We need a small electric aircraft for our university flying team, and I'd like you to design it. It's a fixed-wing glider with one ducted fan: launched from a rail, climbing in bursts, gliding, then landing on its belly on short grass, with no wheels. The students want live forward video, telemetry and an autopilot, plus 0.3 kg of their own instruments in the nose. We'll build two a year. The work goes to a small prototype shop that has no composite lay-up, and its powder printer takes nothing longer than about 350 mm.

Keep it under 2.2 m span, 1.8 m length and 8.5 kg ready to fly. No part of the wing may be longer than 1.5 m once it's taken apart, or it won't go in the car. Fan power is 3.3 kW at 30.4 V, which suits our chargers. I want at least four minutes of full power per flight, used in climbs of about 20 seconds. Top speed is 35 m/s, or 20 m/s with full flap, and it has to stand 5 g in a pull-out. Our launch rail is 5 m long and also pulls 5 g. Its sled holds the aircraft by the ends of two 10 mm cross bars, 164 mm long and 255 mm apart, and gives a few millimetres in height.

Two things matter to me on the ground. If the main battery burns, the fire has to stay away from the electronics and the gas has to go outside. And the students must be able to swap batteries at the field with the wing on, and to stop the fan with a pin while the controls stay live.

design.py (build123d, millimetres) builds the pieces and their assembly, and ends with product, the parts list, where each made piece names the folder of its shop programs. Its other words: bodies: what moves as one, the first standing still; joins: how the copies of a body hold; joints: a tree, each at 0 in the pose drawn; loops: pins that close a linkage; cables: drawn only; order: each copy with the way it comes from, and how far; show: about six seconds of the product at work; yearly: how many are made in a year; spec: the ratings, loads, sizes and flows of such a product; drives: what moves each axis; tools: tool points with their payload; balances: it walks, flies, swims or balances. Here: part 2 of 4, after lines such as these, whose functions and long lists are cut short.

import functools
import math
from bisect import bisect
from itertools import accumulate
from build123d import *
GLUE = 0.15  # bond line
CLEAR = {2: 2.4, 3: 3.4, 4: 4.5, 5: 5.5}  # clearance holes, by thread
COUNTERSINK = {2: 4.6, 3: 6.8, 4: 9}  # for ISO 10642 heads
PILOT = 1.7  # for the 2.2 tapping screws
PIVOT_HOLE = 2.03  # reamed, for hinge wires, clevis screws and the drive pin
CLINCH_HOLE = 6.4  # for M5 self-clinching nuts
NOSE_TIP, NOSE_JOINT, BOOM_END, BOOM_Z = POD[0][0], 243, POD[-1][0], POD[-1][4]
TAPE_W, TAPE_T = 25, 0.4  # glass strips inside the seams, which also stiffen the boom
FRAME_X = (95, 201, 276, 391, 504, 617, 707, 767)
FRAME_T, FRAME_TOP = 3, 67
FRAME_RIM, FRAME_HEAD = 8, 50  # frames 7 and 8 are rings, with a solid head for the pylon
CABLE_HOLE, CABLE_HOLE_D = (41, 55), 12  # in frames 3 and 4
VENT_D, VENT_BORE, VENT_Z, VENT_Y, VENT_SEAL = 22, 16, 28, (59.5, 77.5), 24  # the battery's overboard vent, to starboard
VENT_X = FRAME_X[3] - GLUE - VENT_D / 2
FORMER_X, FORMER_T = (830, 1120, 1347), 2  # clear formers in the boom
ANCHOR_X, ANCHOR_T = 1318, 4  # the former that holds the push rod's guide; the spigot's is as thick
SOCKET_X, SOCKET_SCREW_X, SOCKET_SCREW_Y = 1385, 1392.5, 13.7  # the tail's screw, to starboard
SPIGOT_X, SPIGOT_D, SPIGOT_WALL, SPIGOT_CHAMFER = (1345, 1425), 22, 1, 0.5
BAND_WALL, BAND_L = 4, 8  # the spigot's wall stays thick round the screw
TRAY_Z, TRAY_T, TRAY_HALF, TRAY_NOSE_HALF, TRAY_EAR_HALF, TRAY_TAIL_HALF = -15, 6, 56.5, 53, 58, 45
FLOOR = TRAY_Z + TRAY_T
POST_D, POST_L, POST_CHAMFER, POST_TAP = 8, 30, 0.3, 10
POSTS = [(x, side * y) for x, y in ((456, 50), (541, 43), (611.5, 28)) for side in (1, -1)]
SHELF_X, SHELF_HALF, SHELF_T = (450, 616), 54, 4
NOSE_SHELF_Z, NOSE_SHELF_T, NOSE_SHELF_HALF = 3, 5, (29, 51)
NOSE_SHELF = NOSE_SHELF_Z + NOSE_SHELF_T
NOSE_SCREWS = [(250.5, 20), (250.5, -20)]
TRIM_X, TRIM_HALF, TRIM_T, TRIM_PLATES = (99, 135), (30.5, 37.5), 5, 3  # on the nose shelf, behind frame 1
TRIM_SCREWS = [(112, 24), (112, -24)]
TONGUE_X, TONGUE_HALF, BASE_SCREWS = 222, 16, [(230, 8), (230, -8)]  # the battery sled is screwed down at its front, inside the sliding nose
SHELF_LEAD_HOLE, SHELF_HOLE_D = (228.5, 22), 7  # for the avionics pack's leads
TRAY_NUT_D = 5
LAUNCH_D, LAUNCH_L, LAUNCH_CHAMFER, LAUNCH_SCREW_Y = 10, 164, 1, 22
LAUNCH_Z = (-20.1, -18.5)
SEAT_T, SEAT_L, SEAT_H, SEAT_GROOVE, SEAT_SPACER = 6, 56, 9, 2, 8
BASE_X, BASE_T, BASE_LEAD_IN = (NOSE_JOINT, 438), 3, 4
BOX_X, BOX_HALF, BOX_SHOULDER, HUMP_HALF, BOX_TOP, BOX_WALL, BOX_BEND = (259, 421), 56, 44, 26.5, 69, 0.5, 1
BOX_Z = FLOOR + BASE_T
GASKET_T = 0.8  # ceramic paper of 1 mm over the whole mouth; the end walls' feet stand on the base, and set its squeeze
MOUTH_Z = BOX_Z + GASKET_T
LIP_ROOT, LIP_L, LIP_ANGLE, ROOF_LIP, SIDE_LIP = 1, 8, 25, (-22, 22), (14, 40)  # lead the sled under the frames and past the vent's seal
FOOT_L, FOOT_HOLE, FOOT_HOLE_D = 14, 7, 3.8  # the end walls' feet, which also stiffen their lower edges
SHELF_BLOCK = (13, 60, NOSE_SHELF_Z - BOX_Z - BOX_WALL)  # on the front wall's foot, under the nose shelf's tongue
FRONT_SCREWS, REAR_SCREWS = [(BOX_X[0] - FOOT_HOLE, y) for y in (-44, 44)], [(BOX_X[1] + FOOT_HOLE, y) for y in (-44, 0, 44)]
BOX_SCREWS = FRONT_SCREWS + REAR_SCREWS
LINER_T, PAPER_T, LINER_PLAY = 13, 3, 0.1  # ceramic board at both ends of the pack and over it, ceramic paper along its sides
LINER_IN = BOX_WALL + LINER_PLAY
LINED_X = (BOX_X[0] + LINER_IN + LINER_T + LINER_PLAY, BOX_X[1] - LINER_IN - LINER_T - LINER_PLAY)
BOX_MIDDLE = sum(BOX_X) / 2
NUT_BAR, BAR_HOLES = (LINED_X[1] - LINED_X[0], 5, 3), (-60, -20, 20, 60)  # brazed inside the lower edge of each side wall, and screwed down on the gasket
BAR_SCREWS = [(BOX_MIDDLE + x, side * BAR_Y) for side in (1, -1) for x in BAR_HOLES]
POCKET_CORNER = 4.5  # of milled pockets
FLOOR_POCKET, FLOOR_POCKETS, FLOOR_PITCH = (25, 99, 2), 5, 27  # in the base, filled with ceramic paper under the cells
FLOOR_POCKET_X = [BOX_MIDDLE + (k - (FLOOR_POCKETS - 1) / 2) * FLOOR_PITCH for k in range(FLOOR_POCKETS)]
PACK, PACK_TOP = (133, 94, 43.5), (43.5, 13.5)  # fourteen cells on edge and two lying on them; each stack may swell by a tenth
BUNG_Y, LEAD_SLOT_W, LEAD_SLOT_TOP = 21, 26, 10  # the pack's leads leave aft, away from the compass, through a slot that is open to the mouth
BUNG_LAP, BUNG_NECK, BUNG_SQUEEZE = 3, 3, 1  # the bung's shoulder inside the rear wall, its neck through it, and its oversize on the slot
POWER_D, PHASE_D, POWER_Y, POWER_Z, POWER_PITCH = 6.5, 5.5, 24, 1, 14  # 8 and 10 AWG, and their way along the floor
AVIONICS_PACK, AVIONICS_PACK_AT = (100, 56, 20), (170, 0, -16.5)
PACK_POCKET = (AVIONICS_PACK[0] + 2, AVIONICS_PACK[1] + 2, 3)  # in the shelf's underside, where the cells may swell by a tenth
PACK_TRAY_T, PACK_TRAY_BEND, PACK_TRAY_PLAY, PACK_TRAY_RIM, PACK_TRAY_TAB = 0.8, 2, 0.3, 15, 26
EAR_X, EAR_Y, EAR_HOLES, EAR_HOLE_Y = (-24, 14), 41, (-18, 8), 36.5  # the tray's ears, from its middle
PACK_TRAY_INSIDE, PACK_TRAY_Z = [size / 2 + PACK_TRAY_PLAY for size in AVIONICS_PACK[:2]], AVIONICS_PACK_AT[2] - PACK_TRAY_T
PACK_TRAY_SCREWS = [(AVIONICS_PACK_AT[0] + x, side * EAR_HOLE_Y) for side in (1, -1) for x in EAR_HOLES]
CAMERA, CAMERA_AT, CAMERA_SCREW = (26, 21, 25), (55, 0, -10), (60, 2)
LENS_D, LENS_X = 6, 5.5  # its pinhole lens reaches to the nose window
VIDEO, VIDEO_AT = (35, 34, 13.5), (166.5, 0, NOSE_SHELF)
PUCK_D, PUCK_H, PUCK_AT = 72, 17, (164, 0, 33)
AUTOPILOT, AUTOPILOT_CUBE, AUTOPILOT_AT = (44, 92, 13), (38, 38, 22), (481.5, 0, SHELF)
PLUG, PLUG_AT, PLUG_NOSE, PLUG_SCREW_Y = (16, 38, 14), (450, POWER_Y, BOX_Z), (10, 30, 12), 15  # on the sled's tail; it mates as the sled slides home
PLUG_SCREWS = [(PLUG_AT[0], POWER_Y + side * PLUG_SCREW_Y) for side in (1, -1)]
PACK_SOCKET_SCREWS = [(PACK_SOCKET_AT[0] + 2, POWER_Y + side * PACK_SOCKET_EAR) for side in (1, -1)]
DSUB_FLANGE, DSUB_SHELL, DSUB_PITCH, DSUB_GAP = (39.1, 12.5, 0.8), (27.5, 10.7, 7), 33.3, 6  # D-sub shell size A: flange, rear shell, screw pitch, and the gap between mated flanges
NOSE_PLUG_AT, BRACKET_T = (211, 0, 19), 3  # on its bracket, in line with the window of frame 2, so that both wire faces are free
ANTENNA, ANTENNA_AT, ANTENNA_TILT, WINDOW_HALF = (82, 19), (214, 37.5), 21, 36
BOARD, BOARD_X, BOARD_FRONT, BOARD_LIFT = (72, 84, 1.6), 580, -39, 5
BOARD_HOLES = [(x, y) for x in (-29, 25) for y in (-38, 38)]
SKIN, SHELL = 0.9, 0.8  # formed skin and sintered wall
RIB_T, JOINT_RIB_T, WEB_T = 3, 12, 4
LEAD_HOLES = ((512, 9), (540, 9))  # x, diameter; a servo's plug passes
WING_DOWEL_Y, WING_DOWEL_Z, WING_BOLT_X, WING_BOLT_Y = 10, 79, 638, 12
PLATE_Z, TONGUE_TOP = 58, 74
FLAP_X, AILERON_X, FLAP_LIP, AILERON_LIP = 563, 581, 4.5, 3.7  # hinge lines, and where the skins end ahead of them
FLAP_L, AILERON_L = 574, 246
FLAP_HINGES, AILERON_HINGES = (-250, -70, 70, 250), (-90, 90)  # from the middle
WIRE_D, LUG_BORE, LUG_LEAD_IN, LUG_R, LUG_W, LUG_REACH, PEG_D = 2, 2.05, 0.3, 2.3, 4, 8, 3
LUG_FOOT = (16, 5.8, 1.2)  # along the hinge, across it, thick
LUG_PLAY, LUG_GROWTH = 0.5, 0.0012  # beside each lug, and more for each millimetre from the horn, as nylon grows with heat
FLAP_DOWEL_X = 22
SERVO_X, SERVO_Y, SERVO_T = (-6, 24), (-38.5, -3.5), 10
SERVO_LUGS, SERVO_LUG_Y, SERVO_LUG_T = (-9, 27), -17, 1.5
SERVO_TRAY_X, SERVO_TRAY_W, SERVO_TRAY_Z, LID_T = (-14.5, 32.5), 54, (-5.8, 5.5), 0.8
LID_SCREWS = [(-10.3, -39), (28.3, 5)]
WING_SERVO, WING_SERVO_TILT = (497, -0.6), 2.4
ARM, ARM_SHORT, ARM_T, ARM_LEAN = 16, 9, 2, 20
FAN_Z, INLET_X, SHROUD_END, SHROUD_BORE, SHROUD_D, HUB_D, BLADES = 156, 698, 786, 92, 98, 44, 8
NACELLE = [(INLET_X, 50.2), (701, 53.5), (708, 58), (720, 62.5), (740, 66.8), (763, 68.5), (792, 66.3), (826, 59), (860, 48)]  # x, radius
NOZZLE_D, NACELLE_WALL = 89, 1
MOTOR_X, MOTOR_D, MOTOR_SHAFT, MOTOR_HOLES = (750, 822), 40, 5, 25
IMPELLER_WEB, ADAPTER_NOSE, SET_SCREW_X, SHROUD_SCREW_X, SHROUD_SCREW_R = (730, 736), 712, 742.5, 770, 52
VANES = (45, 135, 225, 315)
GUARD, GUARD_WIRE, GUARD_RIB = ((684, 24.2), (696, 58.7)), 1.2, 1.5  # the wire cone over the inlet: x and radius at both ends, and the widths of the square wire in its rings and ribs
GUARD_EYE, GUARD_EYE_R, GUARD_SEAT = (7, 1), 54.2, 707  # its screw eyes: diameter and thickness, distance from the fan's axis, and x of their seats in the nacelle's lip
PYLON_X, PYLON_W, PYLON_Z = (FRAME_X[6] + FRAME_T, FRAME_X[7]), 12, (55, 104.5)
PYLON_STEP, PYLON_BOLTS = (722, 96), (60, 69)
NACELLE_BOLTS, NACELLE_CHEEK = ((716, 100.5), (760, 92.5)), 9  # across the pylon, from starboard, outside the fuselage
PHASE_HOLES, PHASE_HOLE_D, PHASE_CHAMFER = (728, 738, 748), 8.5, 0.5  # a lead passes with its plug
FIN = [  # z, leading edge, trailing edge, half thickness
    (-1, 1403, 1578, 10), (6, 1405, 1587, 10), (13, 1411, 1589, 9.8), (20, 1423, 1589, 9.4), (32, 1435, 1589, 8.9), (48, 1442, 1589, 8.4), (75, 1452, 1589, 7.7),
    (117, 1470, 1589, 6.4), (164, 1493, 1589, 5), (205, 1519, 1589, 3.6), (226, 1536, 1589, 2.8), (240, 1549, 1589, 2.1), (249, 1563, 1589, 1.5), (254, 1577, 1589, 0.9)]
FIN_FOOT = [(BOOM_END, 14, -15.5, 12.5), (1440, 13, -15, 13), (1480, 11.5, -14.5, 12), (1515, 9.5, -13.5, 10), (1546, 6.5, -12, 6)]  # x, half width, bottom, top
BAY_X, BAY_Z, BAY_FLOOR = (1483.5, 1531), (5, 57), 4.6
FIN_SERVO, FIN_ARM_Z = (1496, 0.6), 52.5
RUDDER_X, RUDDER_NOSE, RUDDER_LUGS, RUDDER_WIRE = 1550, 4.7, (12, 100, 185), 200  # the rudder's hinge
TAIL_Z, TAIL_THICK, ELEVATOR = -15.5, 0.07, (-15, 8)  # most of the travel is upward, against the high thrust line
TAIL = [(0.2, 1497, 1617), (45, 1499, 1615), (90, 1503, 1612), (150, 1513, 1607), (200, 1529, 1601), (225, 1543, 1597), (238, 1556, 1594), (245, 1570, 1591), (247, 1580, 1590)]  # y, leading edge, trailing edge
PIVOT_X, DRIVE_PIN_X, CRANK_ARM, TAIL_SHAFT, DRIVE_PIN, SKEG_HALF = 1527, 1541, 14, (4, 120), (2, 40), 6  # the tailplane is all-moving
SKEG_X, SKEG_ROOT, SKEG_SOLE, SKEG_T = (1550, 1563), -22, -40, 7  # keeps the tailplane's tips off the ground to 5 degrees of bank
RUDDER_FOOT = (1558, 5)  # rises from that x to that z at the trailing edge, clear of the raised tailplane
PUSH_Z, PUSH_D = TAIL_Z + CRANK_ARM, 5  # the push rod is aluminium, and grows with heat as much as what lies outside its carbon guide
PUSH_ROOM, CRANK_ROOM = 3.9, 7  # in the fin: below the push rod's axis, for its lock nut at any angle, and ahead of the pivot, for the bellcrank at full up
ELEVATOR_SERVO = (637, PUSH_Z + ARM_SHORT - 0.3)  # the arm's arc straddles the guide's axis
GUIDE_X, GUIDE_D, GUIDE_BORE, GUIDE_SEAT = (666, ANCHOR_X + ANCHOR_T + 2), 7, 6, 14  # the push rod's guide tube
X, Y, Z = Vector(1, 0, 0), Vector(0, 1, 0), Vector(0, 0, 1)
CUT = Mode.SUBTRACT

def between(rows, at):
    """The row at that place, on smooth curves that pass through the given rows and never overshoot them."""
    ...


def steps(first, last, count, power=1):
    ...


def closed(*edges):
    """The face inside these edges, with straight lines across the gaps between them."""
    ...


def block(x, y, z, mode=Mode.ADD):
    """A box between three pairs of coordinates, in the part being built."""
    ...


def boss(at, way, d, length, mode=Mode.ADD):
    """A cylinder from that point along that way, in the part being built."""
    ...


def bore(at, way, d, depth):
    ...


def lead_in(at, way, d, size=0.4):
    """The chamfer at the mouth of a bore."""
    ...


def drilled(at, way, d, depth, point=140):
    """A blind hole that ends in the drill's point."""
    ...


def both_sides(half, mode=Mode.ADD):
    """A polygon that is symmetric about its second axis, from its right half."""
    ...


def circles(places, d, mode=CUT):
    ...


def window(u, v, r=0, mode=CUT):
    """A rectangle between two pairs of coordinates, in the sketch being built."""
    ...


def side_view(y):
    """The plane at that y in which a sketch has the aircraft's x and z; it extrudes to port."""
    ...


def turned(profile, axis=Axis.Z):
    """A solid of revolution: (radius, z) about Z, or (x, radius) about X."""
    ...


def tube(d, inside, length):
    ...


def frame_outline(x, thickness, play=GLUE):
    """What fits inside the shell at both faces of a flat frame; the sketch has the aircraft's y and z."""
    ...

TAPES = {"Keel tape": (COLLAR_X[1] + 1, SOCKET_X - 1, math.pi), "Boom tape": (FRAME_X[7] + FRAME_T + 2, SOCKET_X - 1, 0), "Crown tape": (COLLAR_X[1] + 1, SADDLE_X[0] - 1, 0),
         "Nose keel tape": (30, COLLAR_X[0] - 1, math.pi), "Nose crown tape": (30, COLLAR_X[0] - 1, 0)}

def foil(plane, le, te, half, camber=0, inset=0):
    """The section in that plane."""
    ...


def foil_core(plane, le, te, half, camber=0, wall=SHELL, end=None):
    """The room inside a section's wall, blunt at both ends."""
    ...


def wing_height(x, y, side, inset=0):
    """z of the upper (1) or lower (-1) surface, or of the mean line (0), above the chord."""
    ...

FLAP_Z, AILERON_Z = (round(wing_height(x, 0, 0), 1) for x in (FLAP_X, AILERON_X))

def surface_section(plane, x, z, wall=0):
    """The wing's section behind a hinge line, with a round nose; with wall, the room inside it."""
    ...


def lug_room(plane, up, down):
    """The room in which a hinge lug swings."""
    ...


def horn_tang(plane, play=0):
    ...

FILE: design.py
def control_surface(x, z, span, hinges, up, down):
    walls = [span[0] + 2, *(y + way * (LUG_W / 2 + 4) for y in sorted((0, *hinges)) if span[0] < y < span[1] for way in (-1, 1)), span[1] - 2]
    if span[0] == 0:
        walls[0] = 12
    with BuildPart() as surface:
        extrude(surface_section(side_view(span[0]), x, z), span[1] - span[0], dir=Y)
        for a, b in zip(walls[::2], walls[1::2]):
            extrude(surface_section(side_view(a), x, z, SHELL), b - a, dir=Y, mode=CUT)
        for y in hinges:
            extrude(lug_room(side_view(y), up, down), LUG_W / 2 + LUG_PLAY + round(LUG_GROWTH * abs(y), 1), both=True, mode=CUT)
        extrude(horn_tang(Plane.XZ, 0.1), ARM_T / 2 + 0.1, both=True, mode=CUT)
        bore((0, span[0], 0), Y, WIRE_D + 2 * GLUE, span[1] - span[0])
        for y in (span[1], *walls[::2]):  # a funnel in each wall catches the wire
            lead_in((0, y, 0), -Y, WIRE_D + 2 * GLUE, 0.6)
        for y in walls[1::2]:
            lead_in((0, y, 0), Y, WIRE_D + 2 * GLUE, 0.6)
    return surface.part


FLAP_DOWEL_Z = round(wing_height(FLAP_X + FLAP_DOWEL_X, 0, 0) - FLAP_Z, 1)


def make_flap_half_a():
    """A flap is longer than the powder bed, so two halves are bonded at its horn"""
    with BuildPart() as half:
        add(control_surface(FLAP_X, FLAP_Z, (0, FLAP_L / 2), FLAP_HINGES[2:], 8, 48))
        bore((FLAP_DOWEL_X, 0, FLAP_DOWEL_Z), Y, 4.1, FLAP_L / 2)  # takes the dowel, and lets the powder out
        lead_in((FLAP_DOWEL_X, 0, FLAP_DOWEL_Z), Y, 4.1, 0.3)
    return half.part


def make_flap_half_b():
    return mirror(make_flap_half_a(), Plane.XZ)


def make_aileron():
    with BuildPart() as aileron:
        add(control_surface(AILERON_X, AILERON_Z, (-AILERON_L / 2, AILERON_L / 2), AILERON_HINGES, 20, 14))
        for side in (1, -1):  # lets the powder out
            bore((7, side * 10, -0.15), Y * side, 4, AILERON_L / 2)
    return aileron.part


def make_hinge_lug():
    with BuildPart() as lug:
        with BuildSketch(Plane.XZ):
            Circle(LUG_R)
            window((1 - LUG_REACH, 0), (-1.5, 1.5), mode=Mode.ADD)
            Circle(LUG_BORE / 2, mode=CUT)
        extrude(amount=LUG_W / 2, both=True)
        block((-LUG_REACH, LUG_FOOT[2] - LUG_REACH), (-LUG_FOOT[0] / 2, LUG_FOOT[0] / 2), (-LUG_FOOT[1] / 2, LUG_FOOT[1] / 2))
        boss((-LUG_REACH, 0, 0), -X, PEG_D, WEB_T)
        chamfer(lug.faces().sort_by(Axis.X)[0].edges(), 0.4)
        for side in (1, -1):
            lead_in((0, side * LUG_W / 2, 0), -Y * side, LUG_BORE, LUG_LEAD_IN)
    return lug.part


def make_flap_wire():
    return tube(WIRE_D, 0, FLAP_L)


def make_aileron_wire():
    return tube(WIRE_D, 0, AILERON_L)


def make_rudder_wire():
    return tube(WIRE_D, 0, RUDDER_WIRE)


def make_drive_pin():
    return tube(DRIVE_PIN[0], 0, DRIVE_PIN[1])


HORN_PIN = (ARM * math.sin(math.radians(ARM_LEAN)), -ARM * math.cos(math.radians(ARM_LEAN)))


def make_horn():
    with BuildPart() as horn:
        with BuildSketch():
            Polygon((-2.4, 0), (0.7, -5), (HORN_PIN[0] - 2.6, HORN_PIN[1] - 0.6), (HORN_PIN[0] + 2.7, HORN_PIN[1]), (9, -6), (13, -3), (13, 1), (0, 2.4), align=None)
            Circle(2.4)
            circles([HORN_PIN], 5.4, Mode.ADD)
            circles([(0, 0), HORN_PIN], PIVOT_HOLE)
        extrude(amount=ARM_T)
    return horn.part


def make_servo_tray():
    across = (SERVO_LUG_Y - SERVO_TRAY_W / 2, SERVO_LUG_Y + SERVO_TRAY_W / 2)
    with BuildPart() as tray:
        with BuildSketch(Plane.XY.offset(SERVO_TRAY_Z[0])):
            window(SERVO_TRAY_X, across, 1.5, Mode.ADD)
            window((SERVO_X[0] - 0.3, SERVO_X[1] + 0.3), (across[0] + 2, across[1] - 2))
            circles([(x, y) for x, _ in LID_SCREWS for _, y in LID_SCREWS] + [(x, SERVO_LUG_Y) for x in SERVO_LUGS], PILOT)
        extrude(amount=SERVO_TRAY_Z[1] - SERVO_TRAY_Z[0])
        block((SERVO_LUGS[0] - 3.2, SERVO_LUGS[1] + 3.2), (SERVO_LUG_Y - 4.3, SERVO_LUG_Y + 4.3), (SERVO_TRAY_Z[0], SERVO_LUG_T / 2), CUT)
        with BuildSketch(side_view(across[1])):  # passes the servo's plug
            with Locations((LEAD_HOLES[0][0] - WING_SERVO[0], 1)):
                SlotOverall(11, 6)
        extrude(amount=SERVO_TRAY_W, mode=CUT)
    return tray.part


def make_servo_lid():
    with BuildPart() as lid:
        with BuildSketch():
            window(SERVO_TRAY_X, (SERVO_LUG_Y - SERVO_TRAY_W / 2, SERVO_LUG_Y + SERVO_TRAY_W / 2), 1.5, Mode.ADD)
            window((-8, 11), (-2, 2), 1.5)
            circles(LID_SCREWS, CLEAR[2])
        extrude(amount=LID_T)
    return lid.part


# ---------------------------------------------------------------- tail

def level(z):
    return Plane.XY.offset(z)


@functools.cache
def fin_blade():
    with BuildPart() as blade:
        loft([foil(level(z), *sizes) for z, *sizes in FIN])
    return blade.part


def foot_section(x, inset=0):
    half, bottom, top = between(FIN_FOOT, x)
    with BuildSketch(Plane.YZ.offset(x)) as section:
        with Locations((0, (top + bottom) / 2)):
            Ellipse(half - inset, (top - bottom) / 2 - inset)
    return section.sketch


def make_fin():
    servo_x, servo_y = FIN_SERVO[0], -FIN_SERVO[1]
    lug_z = FIN_ARM_Z + SERVO_LUG_Y
    seat, high, wide = RUDDER_X - LUG_REACH, LUG_FOOT[0] / 2 + GLUE, LUG_FOOT[1] / 2 + GLUE
    with BuildPart() as fin:
        loft([foot_section(x) for x, *_ in FIN_FOOT])
        add(fin_blade())
        block((TAIL[0][1] - 4, RUDDER_X), (-20, 20), (-20, -5), CUT)  # the tailplane swings beside the skeg
        with BuildSketch(side_view(SKEG_HALF)):
            Polygon((TAIL[0][1] - 5, -4), (TAIL[0][1] - 5, -12), (PIVOT_X - 6, SKEG_ROOT), (FIN_FOOT[-1][0], SKEG_ROOT), (FIN_FOOT[-1][0], -4), align=None)
        extrude(amount=2 * SKEG_HALF)
        block((RUDDER_X - 3, FIN[-1][2] + 1), (-20, 20), (-20, 260), CUT)
        with BuildSketch(side_view(SKEG_T / 2)):
            Polygon((PIVOT_X - 6, SKEG_ROOT), (SKEG_X[0], SKEG_SOLE), (SKEG_X[1], SKEG_SOLE), (SKEG_X[1], SKEG_SOLE + 5), (FIN_FOOT[-1][0], SKEG_ROOT - 3), (FIN_FOOT[-1][0], SKEG_ROOT), align=None)
        extrude(amount=SKEG_T)
        bore((RUDDER_X, 0, FIN[0][0] - 0.6), Z, 2 * RUDDER_NOSE + 1.2, 260)
        with BuildPart(mode=CUT):  # hollow above the foot, round the bay and on both sides of a web
            loft([foil_core(level(z), le + 1, *rest, wall=1, end=RUDDER_X - 7.5) for z, le, *rest in FIN[3:10]])
            block((BAY_X[0] - 1.2, BAY_X[1] + 1.2), (-20, 20), (0, BAY_Z[1] + 1.2), CUT)
            block((1510, 1511), (-20, 20), (75, 260), CUT)
            for z in RUDDER_LUGS:  # solid behind each hinge lug
                block((seat - WEB_T - 1.5, RUDDER_X), (-20, 20), (z - high - 1, z + high + 1), CUT)
        with BuildSketch(side_view(BAY_FLOOR)):
            window(BAY_X, BAY_Z, mode=Mode.ADD)
        extrude(amount=20, mode=CUT)
        for x, ends in zip(SERVO_LUGS, ((BAY_X[0], servo_x + SERVO_X[0] - 0.3), (servo_x + SERVO_X[1] + 0.3, servo_x + SERVO_LUGS[1] + 3))):
            block(ends, (servo_y + SERVO_LUG_T / 2, BAY_FLOOR), (lug_z - 4, lug_z + 4))
            bore((servo_x + x, servo_y, lug_z), Y, PILOT, 6.6)
        block((servo_x - 5.5, servo_x + 14), (0, 20), (FIN_ARM_Z - 1.6, FIN_ARM_Z + 1.6), CUT)  # the servo's arm reaches out to starboard
        loft([foot_section(x, 1.3) for x in steps(SPIGOT_X[1] + 2, BAY_X[0] - 1.2, 2)], mode=CUT)
        block((SPIGOT_X[1] + 14, BAY_X[0] - 3), (-6.5, 6.5), (0, 21), CUT)  # lets the powder out
        bore((RUDDER_X, 0, 140), -X, 4, 10)
        for z in RUDDER_LUGS:  # seats for the same hinge lugs as the wing's; the rudder's wire keeps them in line while the glue sets
            block((seat, RUDDER_X), (-wide, wide), (z - high, z + high), CUT)
            bore((seat, 0, z), -X, PEG_D + 2 * GLUE, WEB_T + GLUE)
            lead_in((seat, 0, z), -X, PEG_D + 2 * GLUE)
        bore((BOOM_END, 0, BOOM_Z), X, SPIGOT_D + 0.1, SPIGOT_X[1] - BOOM_END)
        lead_in((BOOM_END, 0, BOOM_Z), X, SPIGOT_D + 0.1)
        bore((BOOM_END, 0, BOOM_Z), X, 18, 30)
        block((BAY_X[0] - 6, BAY_X[0] + 1), (-3, 2), (BAY_Z[0], BAY_Z[0] + 10), CUT)  # passes the servo's plug
        block((BOOM_END, PIVOT_X + 6), (-4.7, 4.7), (PUSH_Z - PUSH_ROOM, PUSH_Z + 3.8), CUT)  # push rod and clevis
        block((PIVOT_X - CRANK_ROOM, DRIVE_PIN_X + 3.8), (-ARM_T / 2 - 0.3, ARM_T / 2 + 0.3), (SKEG_SOLE, PUSH_Z), CUT)  # bellcrank
        bore((PIVOT_X, 0, PUSH_Z), Y, 5.5, 20)  # for the clevis screw's driver
        bore((PIVOT_X, -SKEG_HALF, TAIL_Z), Y, 5.5, 2 * SKEG_HALF)
        with BuildSketch(side_view(SKEG_HALF)):
            SlotArc(Edge.make_circle(DRIVE_PIN_X - PIVOT_X, Plane((PIVOT_X, TAIL_Z, 0)), -ELEVATOR[1] - 1, 1 - ELEVATOR[0]), DRIVE_PIN[0] + 0.9)
        extrude(amount=2 * SKEG_HALF, mode=CUT)
    return fin.part


def make_rudder():
    with BuildPart() as rudder:
        add(fin_blade())
        with BuildSketch(level(FIN[0][0] - 1)):
            window((RUDDER_X - 0.5, FIN[-1][2] + 5), (-20, 20), mode=Mode.ADD)
            circles([(RUDDER_X, 0)], 2 * RUDDER_NOSE, Mode.ADD)
        extrude(amount=260, mode=Mode.INTERSECT)
        with BuildPart(mode=CUT):
            loft([foil_core(level(z), *between(FIN, z)) for z in (14, 48, 117, 164, 205)])
            block((BOOM_END, RUDDER_X + 4), (-20, 20), (0, 260), CUT)
            block((RUDDER_X, RUDDER_X + 15), (-20, 20), (FIN_ARM_Z - 3, FIN_ARM_Z + 3), CUT)
        walls = sorted((*RUDDER_LUGS, FIN_ARM_Z))
        for low, high in zip(walls, walls[1:]):  # the nose is hollow between lugs and horn
            with BuildSketch(level(low + 5)):
                with Locations((RUDDER_X + 2, 0)):
                    SlotCenterToCenter(5, 4.4)
            extrude(amount=high - low - 10, mode=CUT)
        with BuildSketch(side_view(20)):
            Polygon((RUDDER_FOOT[0], FIN[0][0]), (FIN[-1][2], FIN[0][0]), (FIN[-1][2], RUDDER_FOOT[1]), align=None)
        extrude(amount=40, mode=CUT)
        bore((RUDDER_X + 7, 0, FIN[0][0]), Z, 4, 20)  # lets the powder out
        for z in RUDDER_LUGS:
            extrude(lug_room(Plane((RUDDER_X, 0, z)), 27, 27), LUG_W / 2 + LUG_PLAY, both=True, mode=CUT)
        extrude(horn_tang(Plane((RUDDER_X, 0, FIN_ARM_Z), x_dir=X, z_dir=-Z), 0.1), ARM_T / 2 + 0.1, both=True, mode=CUT)
        bore((RUDDER_X, 0, FIN[0][0]), Z, WIRE_D + 2 * GLUE, RUDDER_WIRE)
        for z in (FIN[0][0], *(high - 5 for high in walls[1:])):
            lead_in((RUDDER_X, 0, z), Z, WIRE_D + 2 * GLUE, 0.6)
    return rudder.part


def tail_sizes(y):
    le, te = between(TAIL, y)
    return le, te, max(TAIL_THICK * (te - le) / 2, 0.6)


def make_tail_half():
    """Its section is symmetric, so the same piece serves on both sides; z = 0 is its chord."""
    root = SKEG_HALF + 1
    with BuildPart() as half:
        loft([foil(side_view(y), *tail_sizes(y)) for y in steps(TAIL[-1][0], TAIL[0][0], 16, 2)])
        with BuildPart(mode=CUT):
            loft([foil_core(side_view(y), *tail_sizes(y), wall=0.85) for y in (root + 2, 60, 110, 160, 205)])
            block((PIVOT_X - 3.5, PIVOT_X + 3.5), (0, TAIL_SHAFT[1] / 2 + 2), (-9, 9), CUT)
            block((PIVOT_X, DRIVE_PIN_X + 2.5), (0, DRIVE_PIN[1] / 2 + 2), (-9, 9), CUT)
            block((RUDDER_X, RUDDER_X + 1), (60, 190), (-9, 9), CUT)
        block((TAIL[0][1] - 1, RUDDER_X - 1), (0, root), (-9, 9), CUT)
        for x, (d, length) in ((PIVOT_X, TAIL_SHAFT), (DRIVE_PIN_X, DRIVE_PIN)):
            bore((x, 0, 0), Y, d + 0.1, length / 2 + 0.3)
            lead_in((x, root, 0), Y, d + 0.1, 0.3)
        for x in (1513, 1560):  # lets the powder out
            bore((x, 0, 0), Y, 4, root + 4)
    return half.part


def make_bellcrank():
    reach = DRIVE_PIN_X - PIVOT_X
    with BuildPart() as crank:
        with BuildSketch():
            Polygon((-4.5, 0), (0, -4.5), (reach, -2.7), (reach, 2.7), (3.5, 4.5), (2.7, CRANK_ARM), (-2.7, CRANK_ARM), align=None)
            Circle(4.6)
            circles([(reach, 0), (0, CRANK_ARM)], 5.5, Mode.ADD)
            Circle(TAIL_SHAFT[0] / 2, mode=CUT)
            circles([(reach, 0), (0, CRANK_ARM)], PIVOT_HOLE)
        extrude(amount=ARM_T)
    return crank.part


SPIGOT_L = SPIGOT_X[1] - SPIGOT_X[0]
SPIGOT_DEPTHS = [abs(SOCKET_SCREW_X - x) - BAND_L / 2 for x in SPIGOT_X]  # drilled from the front and from the rear


def make_spigot():
    with BuildPart() as spigot:
        add(tube(SPIGOT_D, SPIGOT_D - 2 * BAND_WALL, SPIGOT_L))
        chamfer(spigot.edges().filter_by(GeomType.CIRCLE).sort_by(SortBy.RADIUS)[-2:], SPIGOT_CHAMFER)
        drilled((0, 0, 0), Z, SPIGOT_D - 2 * SPIGOT_WALL, SPIGOT_DEPTHS[0])
        drilled((0, 0, SPIGOT_L), -Z, SPIGOT_D - 2 * SPIGOT_WALL, SPIGOT_DEPTHS[1])
        bore((0, 0, SOCKET_SCREW_X - SPIGOT_X[0]), X, 4, SPIGOT_D)
    return spigot.part


# ---------------------------------------------------------------- nacelle and pylon; the fan's pieces lie about its axis

def radial(angle):
    """The way out from the fan's axis, from the top round to starboard."""
    return Vector(0, math.sin(math.radians(angle)), math.cos(math.radians(angle)))


@functools.cache
def nacelle_body():
    with BuildPart() as body:
        with BuildSketch(Plane.XY):
            with BuildLine():
                Spline(*NACELLE)
                Polyline(NACELLE[-1], (NACELLE[-1][0], NOZZLE_D / 2), (SHROUD_END, SHROUD_BORE / 2), (SHROUD_END, SHROUD_D / 2 + 0.1), (INLET_X + 0.4, SHROUD_D / 2 + 0.1), (INLET_X, SHROUD_D / 2 + 0.4), NACELLE[0])
            make_face()
        revolve(axis=Axis.X)
    return body.part


def make_nacelle():
    seat, low = SHROUD_D / 2 + 0.1 + NACELLE_WALL, -NACELLE[5][1] - 1
    skin = Edge.make_spline([Vector(p) for p in NACELLE])
    inside = [skin @ t + Vector((skin % t).Y, -(skin % t).X) * NACELLE_WALL for t in steps(0.04, 0.97, 12)]
    socket = (PYLON_X[0] - 0.1, PYLON_X[1] + 0.1), (-PYLON_W / 2 - 0.1, PYLON_W / 2 + 0.1)
    keel = (-NACELLE_CHEEK, NACELLE_CHEEK)
    with BuildPart() as nacelle:
        add(nacelle_body())
        with BuildPart(mode=CUT):
            with BuildSketch(Plane.XY):
                with BuildLine():
                    Spline(*inside)
                    Polyline(inside[-1], (inside[-1].X, NOZZLE_D / 2 + NACELLE_WALL + 0.2), (SHROUD_END + 2, SHROUD_BORE / 2 + NACELLE_WALL), (SHROUD_END + 2, seat), (inside[0].X, seat), inside[0])
                make_face()
            revolve(axis=Axis.X)
            block((INLET_X, PYLON_STEP[0] + 2), keel, (low, 0), CUT)  # keel, for the pylon
            block((INLET_X, PYLON_X[1] + 3), keel, (low, PYLON_STEP[1] - FAN_Z), CUT)
            for angle in VANES[:2]:
                bore((SHROUD_SCREW_X, 0, 0), radial(angle), 10, -low)
            for angle in VANES:  # solid round the guard's screws
                bore(X * INLET_X + radial(angle) * GUARD_EYE_R, X, GUARD_EYE[0] + 2.4, 19)
        block((socket[0][0], PYLON_STEP[0] + 0.1), socket[1], (low, PYLON_Z[1] - FAN_Z), CUT)
        block(*socket, (low, PYLON_STEP[1] - FAN_Z + 0.1), CUT)
        with BuildSketch(level(-SHROUD_D / 2 - 3)):  # way for the motor's leads
            window((PYLON_STEP[0] + 3, MOTOR_X[1] + 2), (-10, 10), 4, Mode.ADD)
        extrude(amount=10, mode=CUT)
        for x, z in NACELLE_BOLTS:
            bore((x, keel[0], z - FAN_Z), Y, CLEAR[3], 2 * NACELLE_CHEEK)
            bore((x, keel[1], z - FAN_Z), Y, 6.2, 40)
        for angle in VANES[:2]:
            bore((SHROUD_SCREW_X, 0, 0), radial(angle), CLEAR[3], -low)
            bore(Vector(SHROUD_SCREW_X, 0, 0) + radial(angle) * SHROUD_SCREW_R, radial(angle), 6.5, 20)
        for angle in VANES:  # sunk seats for the guard's eyes
            bore(X * (INLET_X - 1) + radial(angle) * GUARD_EYE_R, X, GUARD_EYE[0] + 0.4, GUARD_SEAT - INLET_X + 1)
            bore(X * GUARD_SEAT + radial(angle) * GUARD_EYE_R, X, PILOT, 8)
    return nacelle.part


def make_fan_guard():
    """Five rings of square wire, spot-welded across eight ribs, with four screw eyes on round legs."""
    (front, inner), (back, outer) = GUARD
    half = GUARD_WIRE / 2
    leg = GUARD_EYE_R + GUARD_EYE[0] / 2 - 0.1
    with BuildPart() as guard:
        for x, r in zip(steps(front, back, 4), steps(inner, outer, 4)):
            add(turned([(x - half, r - half), (x + half, r - half), (x + half, r + half), (x - half, r + half)], Axis.X))
        for angle in steps(22.5, 337.5, 7):  # the ribs lie behind the rings
            start, end = (X * (x + 0.9) + radial(angle) * r for x, r in GUARD)
            with Locations(Plane((start + end) / 2, x_dir=X.cross(radial(angle)), z_dir=end - start).location):
                Box(GUARD_RIB, GUARD_RIB, (end - start).length + 2)
        for angle in VANES:
            eye = X * (GUARD_SEAT - GUARD_EYE[1]) + radial(angle) * GUARD_EYE_R
            boss(eye, X, *GUARD_EYE)
            boss(X * (back - 1) + radial(angle) * leg, X, GUARD_RIB, GUARD_SEAT - back + 0.5)
            bore(eye, X, CLEAR[2], GUARD_EYE[1])
    return guard.part


PYLON_TAP = 10.3  # depth of the tapped holes in its ends


def make_pylon():
    with BuildPart() as pylon:
        block(PYLON_X, (-PYLON_W / 2, PYLON_W / 2), PYLON_Z)
        block((PYLON_STEP[0], PYLON_X[1]), (-PYLON_W, PYLON_W), (PYLON_STEP[1], PYLON_Z[1]), CUT)
        for x in PHASE_HOLES:
            bore((x, 0, PYLON_Z[0]), Z, PHASE_HOLE_D, PYLON_Z[1] - PYLON_Z[0])
            lead_in((x, 0, PYLON_Z[0]), Z, PHASE_HOLE_D, PHASE_CHAMFER)
            lead_in((x, 0, PYLON_STEP[1]), -Z, PHASE_HOLE_D, PHASE_CHAMFER)
        for x, z in NACELLE_BOLTS:
            bore((x, -PYLON_W / 2, z), Y, 3, PYLON_W)
        for x, way in zip(PYLON_X, (X, -X)):
            for z in PYLON_BOLTS:
                drilled((x, 0, z), way, 4, PYLON_TAP)
    return pylon.part


# ---------------------------------------------------------------- frames and formers; their sketches have the aircraft's y and z

def ring_window(x):
    """What a frame's rim and head leave open."""
    with BuildSketch() as opening:
        add(frame_outline(x, FRAME_T, FRAME_RIM))
        window((-90, 90), (FRAME_HEAD, 130))
        fillet(opening.vertices().group_by(Axis.Y)[-1], 8)
    return opening.sketch


def frame_plate(x, half_window=(), holes=(), windows=(), top=(), thick=FRAME_T, play=GLUE, opening=None):
    """holes: (places, diameter); windows: (y, z, corner); top: the right half of its upper edge, where it stops short of the shell; opening: a sketch to cut out."""
    with BuildPart() as frame:
        with BuildSketch():
            add(frame_outline(x, thick, play))
            for first, last, seam in TAPES.values():  # reliefs for the seam tapes
                if first < x < last:
                    window((-TAPE_W / 2 - 0.5, TAPE_W / 2 + 0.5), (-40, 0) if seam else (0, 130))
            add(frame_outline(x, thick, play + GLUE + TAPE_T))
            if top:
                both_sides([*top[::-1], (90, top[0][1]), (90, 130)], CUT)
            if half_window:
                both_sides(half_window, CUT)
            if opening:
                add(opening, mode=CUT)
            for places, d in holes:
                circles(places, d)
            for y, z, r in windows:
                window(y, z, r)
        extrude(amount=thick)
    return frame.part


SILL, JAMB = TRAY_Z - 0.1, TRAY_HALF + 0.1
BATTERY_WINDOW = [(JAMB, BOX_SHOULDER + 1.5), (HUMP_HALF + 1.5, BOX_SHOULDER + 1.5), (HUMP_HALF + 1.5, BOX_TOP + 0.5)]
FRAME_PYLON_HOLES = ([(0, z) for z in PYLON_BOLTS], CLEAR[4])
PLATE_HALF, PLATE_TENON = 23, 13


def shelf_slot(half):
    return (-half - 0.1, half + 0.1), (NOSE_SHELF_Z - 0.1, NOSE_SHELF + 0.1), 0


def launch_holes(z):
    return [(LAUNCH_SCREW_Y, z), (-LAUNCH_SCREW_Y, z)], CLEAR[3]


def make_frame_1():
    return frame_plate(FRAME_X[0], [(20.5, -30), (20.5, 30)], windows=[shelf_slot(NOSE_SHELF_HALF[0])], play=0.3)


def make_frame_2():
    half = PACK_TRAY_INSIDE[1] + PACK_TRAY_T + 1
    tray = ((-half, half), (PACK_TRAY_Z - 1.2, NOSE_SHELF), PACK_TRAY_BEND)  # the pack tray drops out of the shelf's pocket, and slides forward
    return frame_plate(FRAME_X[1], [(WINDOW_HALF, NOSE_SHELF), (WINDOW_HALF, 50)], windows=[shelf_slot(NOSE_SHELF_HALF[1]), tray], play=0.3)


def make_frame_3():
    return frame_plate(FRAME_X[2], [(TRAY_NOSE_HALF + 0.1, SILL), (TRAY_NOSE_HALF + 0.1, FLOOR - 0.3), (JAMB, FLOOR - 0.3), *BATTERY_WINDOW], [([CABLE_HOLE], CABLE_HOLE_D)])


def make_frame_4():
    dowels = [(WING_DOWEL_Y, WING_DOWEL_Z), (-WING_DOWEL_Y, WING_DOWEL_Z)]
    return frame_plate(FRAME_X[3], [(JAMB, SILL), *BATTERY_WINDOW], [([CABLE_HOLE], CABLE_HOLE_D), launch_holes(LAUNCH_Z[0]), (dowels, 6.2)], top=[(44, FRAME_TOP), (34, 80), (15, 86)])


def make_frame_5():
    return frame_plate(FRAME_X[4], [(JAMB, SILL), (JAMB, 40), (38, 56)], top=[(40, FRAME_TOP)])

def make_frame_6():
    slot = ((-PLATE_TENON - 0.1, PLATE_TENON + 0.1), (PLATE_Z - 0.1, PLATE_Z + FRAME_T + 0.1), 0)
    return frame_plate(FRAME_X[5], [(TRAY_TAIL_HALF + 0.1, SILL), (TRAY_TAIL_HALF + 0.1, FLOOR), (JAMB, FLOOR), (JAMB, 34), (42, 49)], [launch_holes(LAUNCH_Z[1])], [slot], [(40, FRAME_TOP)])


def make_frame_7():
    slots = [(y, (PLATE_Z - 0.1, PLATE_Z + FRAME_T + 0.1), 0) for y in ((PLATE_TENON - 0.1, PLATE_HALF + 0.1), (-PLATE_HALF - 0.1, 0.1 - PLATE_TENON))]
    return frame_plate(FRAME_X[6], holes=[FRAME_PYLON_HOLES], windows=slots, opening=ring_window(FRAME_X[6]))


def make_frame_8():
    return frame_plate(FRAME_X[7], holes=[FRAME_PYLON_HOLES], opening=ring_window(FRAME_X[7]))


GUIDE_HOLE = ([(0, PUSH_Z)], GUIDE_D + 0.6)


def make_antenna_former():
    return frame_plate(FORMER_X[0], holes=[GUIDE_HOLE], top=[(40, 24)], thick=FORMER_T)


def make_guide_former():
    return frame_plate(FORMER_X[1], holes=[GUIDE_HOLE], windows=[((-16, 16), (6, 24), 8)], thick=FORMER_T)


def make_anchor_former():
    return frame_plate(ANCHOR_X, holes=[([(0, PUSH_Z)], GUIDE_D + 0.2)], windows=[((-5, 5), (6.5, 11.5), 2)], thick=ANCHOR_T)


def make_spigot_former():
    return frame_plate(FORMER_X[2], holes=[([(0, BOOM_Z)], SPIGOT_D + 0.2)], thick=ANCHOR_T, play=0.1)


# ---------------------------------------------------------------- trays, racks and supports; their sketches have the aircraft's x and y

def lengthwise(half):
    """A polygon that is symmetric about the aircraft's middle, from its starboard half."""
    Polygon(*[(x, -y) for x, y in half], *half[::-1], align=None)


TONGUE = [(TONGUE_X, TONGUE_HALF), (NOSE_JOINT, TONGUE_HALF)]


def make_floor_tray():
    shoulders = [FRAME_X[2] + FRAME_T, FRAME_X[3] + FRAME_T, FRAME_X[4], FRAME_X[5]]  # each frame slides on up to its own
    widths = [TRAY_NOSE_HALF, TRAY_HALF, TRAY_EAR_HALF, TRAY_HALF, TRAY_TAIL_HALF]
    with BuildPart() as tray:
        with BuildSketch():
            lengthwise(TONGUE + [(x, y) for y, *ends in zip(widths, [NOSE_JOINT, *shoulders], [*shoulders, FRAME_X[5] + FRAME_T]) for x in ends])
            circles(BASE_SCREWS + PACK_SOCKET_SCREWS, TRAY_NUT_D + 0.1)
            circles(POSTS, CLEAR[3])
            for x, y in (((288, 372), (8, 42)), ((288, 372), (-42, -8)), ((562, 598), (-24, 24))):
                window(x, y, 6)
        extrude(amount=TRAY_T)
    return tray.part


def make_rack_shelf():
    with BuildPart() as shelf:
        with BuildSketch():
            window(SHELF_X, (-SHELF_HALF, SHELF_HALF), 2, Mode.ADD)
            circles(POSTS, CLEAR[3])
            circles([(BOARD_X + x, y) for x, y in BOARD_HOLES], TRAY_NUT_D + 0.1)
            window((560, 598), (-26, 26), 6)  # lets the cooling air reach the power board
            for y in ((40, 48), (-48, -40)):  # cable ways
                window((512, 532), y, 3)
        extrude(amount=SHELF_T)
    return shelf.part


def make_nose_shelf():
    """It carries the nose bay on the battery sled, and cools the video transmitter."""
    a, b = NOSE_SHELF_HALF
    first, second, end = FRAME_X[0] + FRAME_T, FRAME_X[1] + FRAME_T, NOSE_SCREWS[0][0] + SHELF_BLOCK[0] / 2
    with BuildPart() as shelf:
        with BuildSketch():
            lengthwise([(78, 22), (90, a), (first, a), (first, a + 2), (FRAME_X[1] - 3, b), (second, b), (second, b + 1.5), (235, b + 1.5), (235, SHELF_BLOCK[1] / 2), (end, SHELF_BLOCK[1] / 2)])
            circles(NOSE_SCREWS + TRIM_SCREWS + PACK_TRAY_SCREWS, 3)
            circles([*BASE_SCREWS, SHELF_LEAD_HOLE], SHELF_HOLE_D)  # for the base screws and their driver, and for leads
        extrude(amount=NOSE_SHELF_T)
        with BuildSketch():
            with Locations(AVIONICS_PACK_AT[:2]):
                RectangleRounded(*PACK_POCKET[:2], POCKET_CORNER)
        extrude(amount=PACK_POCKET[2], mode=CUT)
    return shelf.part


def make_pack_tray():
    """It carries the avionics pack, and guards its underside and edges from the sliding nose. z = 0 is its underside."""
    sheet, outer = (PACK_TRAY_T, PACK_TRAY_BEND), PACK_TRAY_T + PACK_TRAY_BEND
    (end, side), inside, top = (half - PACK_TRAY_BEND for half in PACK_TRAY_INSIDE), PACK_TRAY_INSIDE[1], NOSE_SHELF_Z - PACK_TRAY_Z
    with BuildPart() as tray:
        block((-end, end), (-side, side), (0, PACK_TRAY_T))
        for way in (1, -1):
            bent_tab((way * end, 0, 0), X * way, Z, PACK_TRAY_TAB, 90, PACK_TRAY_RIM - outer, sheet)
            bent_tab((0, way * side, 0), Y * way, Z, 2 * end, 90, PACK_TRAY_RIM - outer, sheet)
            block(EAR_X, (way * inside, way * (inside + PACK_TRAY_T)), (PACK_TRAY_RIM, top - outer))
            bent_tab((sum(EAR_X) / 2, way * inside, top - outer), Z, Y * way, EAR_X[1] - EAR_X[0], 90, EAR_Y - inside - outer, sheet)
            for x in EAR_HOLES:
                bore((x, way * EAR_HOLE_Y, top), -Z, FOOT_HOLE_D, PACK_TRAY_T)
    return tray.part


def make_plug_bracket():
    """It holds the sled's half of the nose plug by its flange, which lies on x = 0."""
    half, z = DSUB_FLANGE[0] / 2 + 2.5, NOSE_PLUG_AT[2] - NOSE_SHELF
    with BuildPart() as bracket:
        with BuildSketch(Plane.YZ):
            window((-half, half), (0, z + DSUB_FLANGE[1] / 2 + 2.5), mode=Mode.ADD)
            with Locations((0, z)):
                RectangleRounded(DSUB_SHELL[0] + 0.6, DSUB_SHELL[1] + 0.6, 2, mode=CUT)
                SlotCenterToCenter(DSUB_PITCH, CLEAR[3], mode=CUT)
        extrude(amount=-BRACKET_T)
        fillet(bracket.edges().filter_by(Axis.X).group_by(Axis.Z)[-1], 3)
        block((-2 * BRACKET_T, 12), (-half, half), (0, 2))
    return bracket.part


def make_trim_plate():
    """The three plates stand in for the payload, and one comes off for each 0.1 kg of it. The aircraft balances at x = 496.5, 14.5 ahead of its neutral point at launch and 9.5 at 35 m/s."""
    with BuildPart() as plate:
        with BuildSketch() as outline:
            lengthwise(list(zip(TRIM_X, TRIM_HALF)))
            fillet(outline.vertices(), 2)
            circles(TRIM_SCREWS, CLEAR[3])
        extrude(amount=TRIM_T)
    return plate.part


def make_shelf_block():
    with BuildPart() as spacer:
        with BuildSketch():
            Rectangle(*SHELF_BLOCK[:2])
            circles([(0, y) for _, y in NOSE_SCREWS], CLEAR[3])
        extrude(amount=SHELF_BLOCK[2])
    return spacer.part


def make_post():
    with BuildPart() as post:
        Cylinder(POST_D / 2, POST_L, align=(Align.CENTER, Align.CENTER, Align.MIN))
        chamfer(post.edges().filter_by(GeomType.CIRCLE), POST_CHAMFER)
        drilled((0, 0, 0), Z, 3, POST_TAP)
        drilled((0, 0, POST_L), -Z, 3, POST_TAP)
    return post.part


def make_launch_rod():
    with BuildPart() as rod:
        Cylinder(LAUNCH_D / 2, LAUNCH_L)
        chamfer(rod.edges().filter_by(GeomType.CIRCLE), LAUNCH_CHAMFER)
        for side in (1, -1):
            bore((-LAUNCH_D, 0, side * LAUNCH_SCREW_Y), X, 3, 2 * LAUNCH_D)
    return rod.part


def make_rod_seat():
    with BuildPart() as seat:
        block((-SEAT_L / 2, SEAT_L / 2), (-SEAT_H / 2, SEAT_H / 2), (0, SEAT_T))
        bore((-SEAT_L / 2, 0, SEAT_T - SEAT_GROOVE + LAUNCH_D / 2), X, LAUNCH_D, SEAT_L)
        for side in (1, -1):
            bore((side * LAUNCH_SCREW_Y, 0, 0), Z, CLEAR[3], SEAT_T)
    return seat.part


def make_wing_plate():
    front, back = FRAME_X[5], FRAME_X[6] + FRAME_T
    with BuildPart() as plate:
        with BuildSketch():
            lengthwise([(front, PLATE_TENON), (front + FRAME_T, PLATE_TENON), (front + FRAME_T, PLATE_HALF), (back - FRAME_T - 10, PLATE_HALF), (back - FRAME_T - 4, PLATE_HALF + 3), (back - FRAME_T, PLATE_HALF + 3),
                        (back - FRAME_T, PLATE_HALF), (back, PLATE_HALF), (back, PLATE_TENON)])
            window((672, back + 10), (-PLATE_TENON, PLATE_TENON), 8)
            circles([(ELEVATOR_SERVO[0] + x, SERVO_LUG_Y) for x in SERVO_LUGS], 5)  # a driver reaches the elevator servo's screws
            circles([(WING_BOLT_X, WING_BOLT_Y), (WING_BOLT_X, -WING_BOLT_Y)], CLINCH_HOLE)
        extrude(amount=FRAME_T)
    return plate.part


def make_servo_mount():
    """The guide tube places the elevator servo, and a leaf lets it float: the boom grows with heat, and the elevator stays where it was."""
    x, z = ELEVATOR_SERVO
    across, foot, leaf, under = (SERVO_LUG_Y - 6, SERVO_LUG_Y + 6), (14, 23), (620.4, 623.4), FLOOR + 0.5
    seat = (GUIDE_X[0], GUIDE_X[0] + GUIDE_SEAT)
    with BuildPart() as mount:
        block((608, leaf[1]), foot, (FLOOR, FLOOR + 10))
        block(leaf, (across[0], foot[1]), (under, FLOOR + 10))
        block((leaf[0], seat[0]), across, (under, z - SERVO_T / 2 - 0.2))
        for lug, way in zip(SERVO_LUGS, (-1, 1)):
            block((x + lug - 2.7 * way, x + lug + 4 * way), across, (under, z - SERVO_LUG_T / 2))
        block(seat, (across[0], 0), (under, PUSH_Z + 3))
        boss((seat[0], 0, PUSH_Z), X, GUIDE_D + 4, GUIDE_SEAT)
        bore((seat[0], 0, PUSH_Z), X, GUIDE_D + 0.1, GUIDE_SEAT)
        lead_in((seat[1], 0, PUSH_Z), -X, GUIDE_D + 0.1)
        for lug in SERVO_LUGS:
            bore((x + lug, SERVO_LUG_Y, z), -Z, PILOT, 8)
    return mount.part


def make_camera_bracket():
    half, back = CAMERA[1] / 2, CAMERA_AT[0] + CAMERA[0] / 2 + 0.3
    with BuildPart() as bracket:
        block((CAMERA_SCREW[0] - 3.5, back + 2), (-half - 1.5, half + 1.5), (CAMERA_SCREW[1] - 3.5, CAMERA_SCREW[1] + 3.5))
        block((0, back), (-half, half), (-20, 20), CUT)
        block((back, 92), (-half, half), (NOSE_SHELF_Z - 3, NOSE_SHELF_Z))
        bore((CAMERA_SCREW[0], -20, CAMERA_SCREW[1]), Y, CLEAR[2], 40)
    return bracket.part


def make_puck_stand():
    height, leg = PUCK_AT[2] - NOSE_SHELF, VIDEO[1] / 2 + 3
    with BuildPart() as stand:
        boss((0, 0, height - 2), Z, 56, 2)
        block((-12, 12), (leg, leg + 2.5), (0, height - 1))
        block((-12, 12), (leg, leg + 14), (0, 2))
        block((-1, 1), (leg, leg + 7), (0, height - 1))
    return stand.part


def make_antenna_card():
    with BuildPart() as card:
        with BuildSketch():
            RectangleRounded(*ANTENNA, 1)
        extrude(amount=1)
    return card.part


def make_power_board():
    with BuildPart() as board:
        with BuildSketch():
            window((BOARD_FRONT, BOARD_FRONT + BOARD[0]), (-BOARD[1] / 2, BOARD[1] / 2), mode=Mode.ADD)
            circles(BOARD_HOLES, 3.2)
        extrude(amount=BOARD[2])
    return board.part


# ---------------------------------------------------------------- battery enclosure

def tee(inset):
    """The enclosure's section, that far inside its outer face; the sketch has the aircraft's y and z."""
    with BuildSketch() as section:
        both_sides([(BOX_HALF - inset, MOUTH_Z), (BOX_HALF - inset, BOX_SHOULDER - inset), (HUMP_HALF - inset, BOX_SHOULDER - inset), (HUMP_HALF - inset, BOX_TOP - inset)])
        _, shoulders, roof = section.vertices().group_by(Axis.Y)
        left, *necks, right = shoulders.sort_by(Axis.X)
        fillet([left, right, *roof], max(BOX_BEND + BOX_WALL - inset, 0.3))
        fillet([v for v in section.vertices() if any((v.center() - neck.center()).length < 0.01 for neck in necks)], BOX_BEND + inset)
    return section.sketch


def bent_tab(root, way, inward, width, angle, length, sheet=(BOX_WALL, BOX_BEND)):
    """A tab in the part being built. It leaves the outer face at root along way, and is bent inward by that angle. sheet: thickness, inside radius."""
    plane, outer, inner = Plane(root, x_dir=way, z_dir=way.cross(inward)), sum(sheet), sheet[1]

    def at(r, turn, on=0):
        return plane.from_local_coords(Vector(on, -r).rotate(Axis.Z, turn) + Vector(0, outer))

    arcs = [Edge.make_three_point_arc(*(at(r, turn) for turn in turns)) for r, turns in ((outer, steps(0, angle, 2)), (inner, steps(angle, 0, 2)))]
    extrude(closed(arcs[0], Edge.make_line(at(outer, angle, length), at(inner, angle, length)), arcs[1]), width / 2, both=True)


def make_enclosure():
    outer, inner = tee(0), tee(BOX_WALL)
    with BuildPart() as hood:
        with BuildSketch(Plane.YZ.offset(BOX_X[0])):
            add(outer)
            add(inner, mode=CUT)
        extrude(amount=BOX_X[1] - BOX_X[0])
        for root, inward, (a, b) in (((BOX_X[1], sum(ROOF_LIP) / 2, BOX_TOP), -Z, ROOF_LIP), ((BOX_X[1], BOX_HALF, sum(SIDE_LIP) / 2), -Y, SIDE_LIP)):
            with BuildSketch(Plane(Vector(root) + inward * (BOX_WALL / 2), x_dir=inward, z_dir=X)):
                Rectangle(BOX_WALL, b - a)
            extrude(amount=LIP_ROOT)
            bent_tab(Vector(root) + X * LIP_ROOT, X, inward, b - a, LIP_ANGLE, LIP_L)
        bore((VENT_X, BOX_HALF, VENT_Z), -Y, VENT_BORE, BOX_WALL)
    return hood.part


def lead_slot(y, more=0, mode=CUT):
    """The slot for the pack's leads, in the sketch being built. It runs out below, so the pack goes in with its leads, bung and plug on."""
    half = LEAD_SLOT_W / 2 + more
    window((y - half, y + half), (BOX_Z - 2 * FOOT_L, LEAD_SLOT_TOP + more), 3 + more, mode)


def end_wall_outline():
    """The flat part of an end wall, down to the bend of its foot."""
    section = tee(LINER_IN)
    with BuildSketch() as outline:
        add(section)
        window((-BOX_HALF, BOX_HALF), (BOX_Z - 1, BOX_Z + BOX_BEND + BOX_WALL))
    return outline.sketch


def foot_holes(front):
    """How far out from the wall, and how far across; the nose shelf's screws pass the front foot too."""
    return [(BOX_X[0] - x, y) for x, y in FRONT_SCREWS + NOSE_SCREWS] if front else [(x - BOX_X[1], -y) for x, y in REAR_SCREWS]


def end_wall(front):
    """x = 0 is its outer face; its foot points to -x, so the rear wall's y runs to port."""
    outline = end_wall_outline()
    with BuildPart() as wall:
        with BuildSketch(Plane.YZ):
            add(outline)
        extrude(amount=BOX_WALL)
        bent_tab((BOX_WALL, 0, BOX_Z + BOX_BEND + BOX_WALL), -Z, -X, 2 * (BOX_HALF - LINER_IN), 90, FOOT_L - BOX_BEND)
        for out, y in foot_holes(front):
            bore((-out, y, BOX_Z), Z, FOOT_HOLE_D, BOX_WALL)
        if not front:
            with BuildSketch(Plane.YZ):
                lead_slot(-BUNG_Y, mode=Mode.ADD)
            extrude(amount=FOOT_L + 1, both=True, mode=CUT)
    return wall.part


def make_front_wall():
    return end_wall(True)


def make_rear_wall():
    return end_wall(False)


def make_nut_bar():
    with BuildPart() as bar:
        Box(*NUT_BAR, align=(Align.CENTER, Align.CENTER, Align.MIN))
        for x in BAR_HOLES:
            bore((x, 0, 0), Z, 2, NUT_BAR[2])
    return bar.part


def base_outline():
    """A tongue in front for the base screws, and one behind for the pack plug."""
    (front, back), end = BASE_X, PLUG_AT[0] + PLUG[0] / 2
    with BuildSketch() as outline:
        lengthwise([*TONGUE, (front, BOX_HALF), (back - BASE_LEAD_IN, BOX_HALF), (back, BOX_HALF - BASE_LEAD_IN)])
        window((back - BASE_LEAD_IN, end), (POWER_Y - PLUG[1] / 2 - 1, POWER_Y + PLUG[1] / 2 + 1), 2, Mode.ADD)
    return outline.sketch


BASE_COUNTERSINKS = {3: NOSE_SCREWS + BOX_SCREWS + PLUG_SCREWS, 2: BAR_SCREWS}  # by thread, from below


def make_battery_base():
    outline = base_outline()
    with BuildPart() as base:
        extrude(outline, BASE_T, dir=Z)
        with BuildSketch(level(BASE_T)):
            with Locations(*[(x, 0) for x in FLOOR_POCKET_X]):
                RectangleRounded(*FLOOR_POCKET[:2], POCKET_CORNER)
        extrude(amount=-FLOOR_POCKET[2], mode=CUT)
        for x, y in BASE_SCREWS:
            bore((x, y, 0), Z, CLEAR[3], BASE_T)
        for d, places in BASE_COUNTERSINKS.items():
            for x, y in places:
                bore((x, y, 0), Z, CLEAR[d], BASE_T)
                lead_in((x, y, 0), Z, CLEAR[d], (COUNTERSINK[d] - CLEAR[d]) / 2)
    return base.part


def make_base_gasket():
    with BuildPart() as gasket:
        with BuildSketch():
            Rectangle(BOX_X[1] - BOX_X[0] - 2 * BOX_WALL, 2 * BOX_HALF)
            circles([(x - BOX_MIDDLE, y) for x, y in BAR_SCREWS], CLEAR[2])
        extrude(amount=GASKET_T)
    return gasket.part


def make_floor_liner():
    return module((FLOOR_POCKET[0] - 2 * LINER_PLAY, FLOOR_POCKET[1] - 2 * LINER_PLAY, FLOOR_POCKET[2]), POCKET_CORNER)


def end_liner(leads):
    section = tee(LINER_IN)
    with BuildPart() as liner:
        with BuildSketch():
            add(section)
            if leads:
                lead_slot(BUNG_Y, BUNG_LAP)
        extrude(amount=LINER_T)
    return liner.part


def make_front_liner():
    return end_liner(False)


def make_rear_liner():
    return end_liner(True)


def side_liner(side):
    """Ceramic paper, folded along one side, shoulder and hump; it stands on the nut bar. To starboard it is cut away round the vent, up to the gap over the cells."""
    outer, inner = tee(LINER_IN), tee(LINER_IN + PAPER_T)
    with BuildPart() as liner:
        with BuildSketch(Plane.YZ.offset(LINED_X[0])):
            add(outer)
            add(inner, mode=CUT)
            window(sorted((side * (HUMP_HALF - LINER_IN - PAPER_T), side * BOX_HALF)), (MOUTH_Z + NUT_BAR[2], BOX_TOP), mode=Mode.INTERSECT)
        extrude(amount=LINED_X[1] - LINED_X[0])
        if side > 0:
            block((VENT_X - VENT_BORE, VENT_X + VENT_BORE), (PACK[1] / 2, BOX_HALF), (VENT_Z - VENT_BORE, BOX_SHOULDER - LINER_IN - PAPER_T), CUT)
    return liner.part


TOP_LINER_Z, PAPER_Y = BOX_TOP - LINER_IN - LINER_T, BOX_HALF - LINER_IN - PAPER_T


def make_top_liner():
    return module((LINED_X[1] - LINED_X[0], 2 * (HUMP_HALF - LINER_IN - PAPER_T - LINER_PLAY), LINER_T), 0.5)


def make_propulsion_pack():
    with BuildPart() as pack:
        add(module(PACK, 3))
        with Locations((0, 0, PACK[2])):
            add(module((PACK[0], *PACK_TOP), 3))
    return pack.part


def make_avionics_pack():
    with BuildPart() as pack:
        add(module(AVIONICS_PACK, 3))
        fillet(pack.faces().filter_by(Plane.XY).edges(), 2.5)
    return pack.part


BUNG_WAYS = [((POWER_PITCH / 2, POWER_Z), POWER_D), ((-POWER_PITCH / 2, POWER_Z), POWER_D), ((0, POWER_Z + 5.5), 3), ((0, POWER_Z), 1)]  # plus, minus, balance lead, thermocouple


def make_lead_bung():
    """The base squeezes it into the slot. Its shoulder, on x = 0, lies inside the rear wall, so that gas presses it tighter."""
    with BuildPart() as bung:
        for lap, length in ((BUNG_LAP, -LINER_T), (0, BUNG_NECK)):
            with BuildSketch(Plane.YZ):
                lead_slot(0, lap + BUNG_SQUEEZE, Mode.ADD)
                window((-BOX_HALF, BOX_HALF), (MOUTH_Z - SQUEEZE, BOX_TOP), mode=Mode.INTERSECT)
            extrude(amount=length)
        for (y, z), d in BUNG_WAYS:
            bore((-LINER_T, y, z), X, d, LINER_T + BUNG_NECK)
    return bung.part


def make_vent_tube():
    return tube(VENT_D, VENT_BORE, VENT_Y[1] - VENT_Y[0])


# ---------------------------------------------------------------- bought units

def module(size, corner=1, sockets=()):
    """A cased unit, standing on z = 0. sockets: the middle of each keyed socket, and its sizes."""
    with BuildPart() as case:
        with BuildSketch():
            RectangleRounded(size[0], size[1], corner)
        extrude(amount=size[2])
        for at, sizes in sockets:
            with Locations(at):
                Box(*sizes, mode=CUT)
    return case.part


def make_autopilot():
    with BuildPart() as unit:
        add(module(AUTOPILOT, 1, [((x, y, 8), (6, 9, 4)) for x in (-AUTOPILOT[0] / 2, AUTOPILOT[0] / 2) for y in (-12, 0, 12, 24, 36)]))
        with Locations((0, 0, AUTOPILOT[2])):
            add(module(AUTOPILOT_CUBE))
    return unit.part


def make_camera():
    with BuildPart() as camera:
        add(module(CAMERA, 0.5, [((CAMERA[0] / 2, 0, 21), (6, 8, 3))]))
        boss((LENS_X - CAMERA_AT[0], 0, -CAMERA_AT[2]), X, LENS_D, CAMERA_AT[0] - LENS_X)
        for side in (1, -1):
            bore((CAMERA_SCREW[0] - CAMERA_AT[0], side * CAMERA[1] / 2, CAMERA_SCREW[1] - CAMERA_AT[2]), -Y * side, 2, 5)
    return camera.part
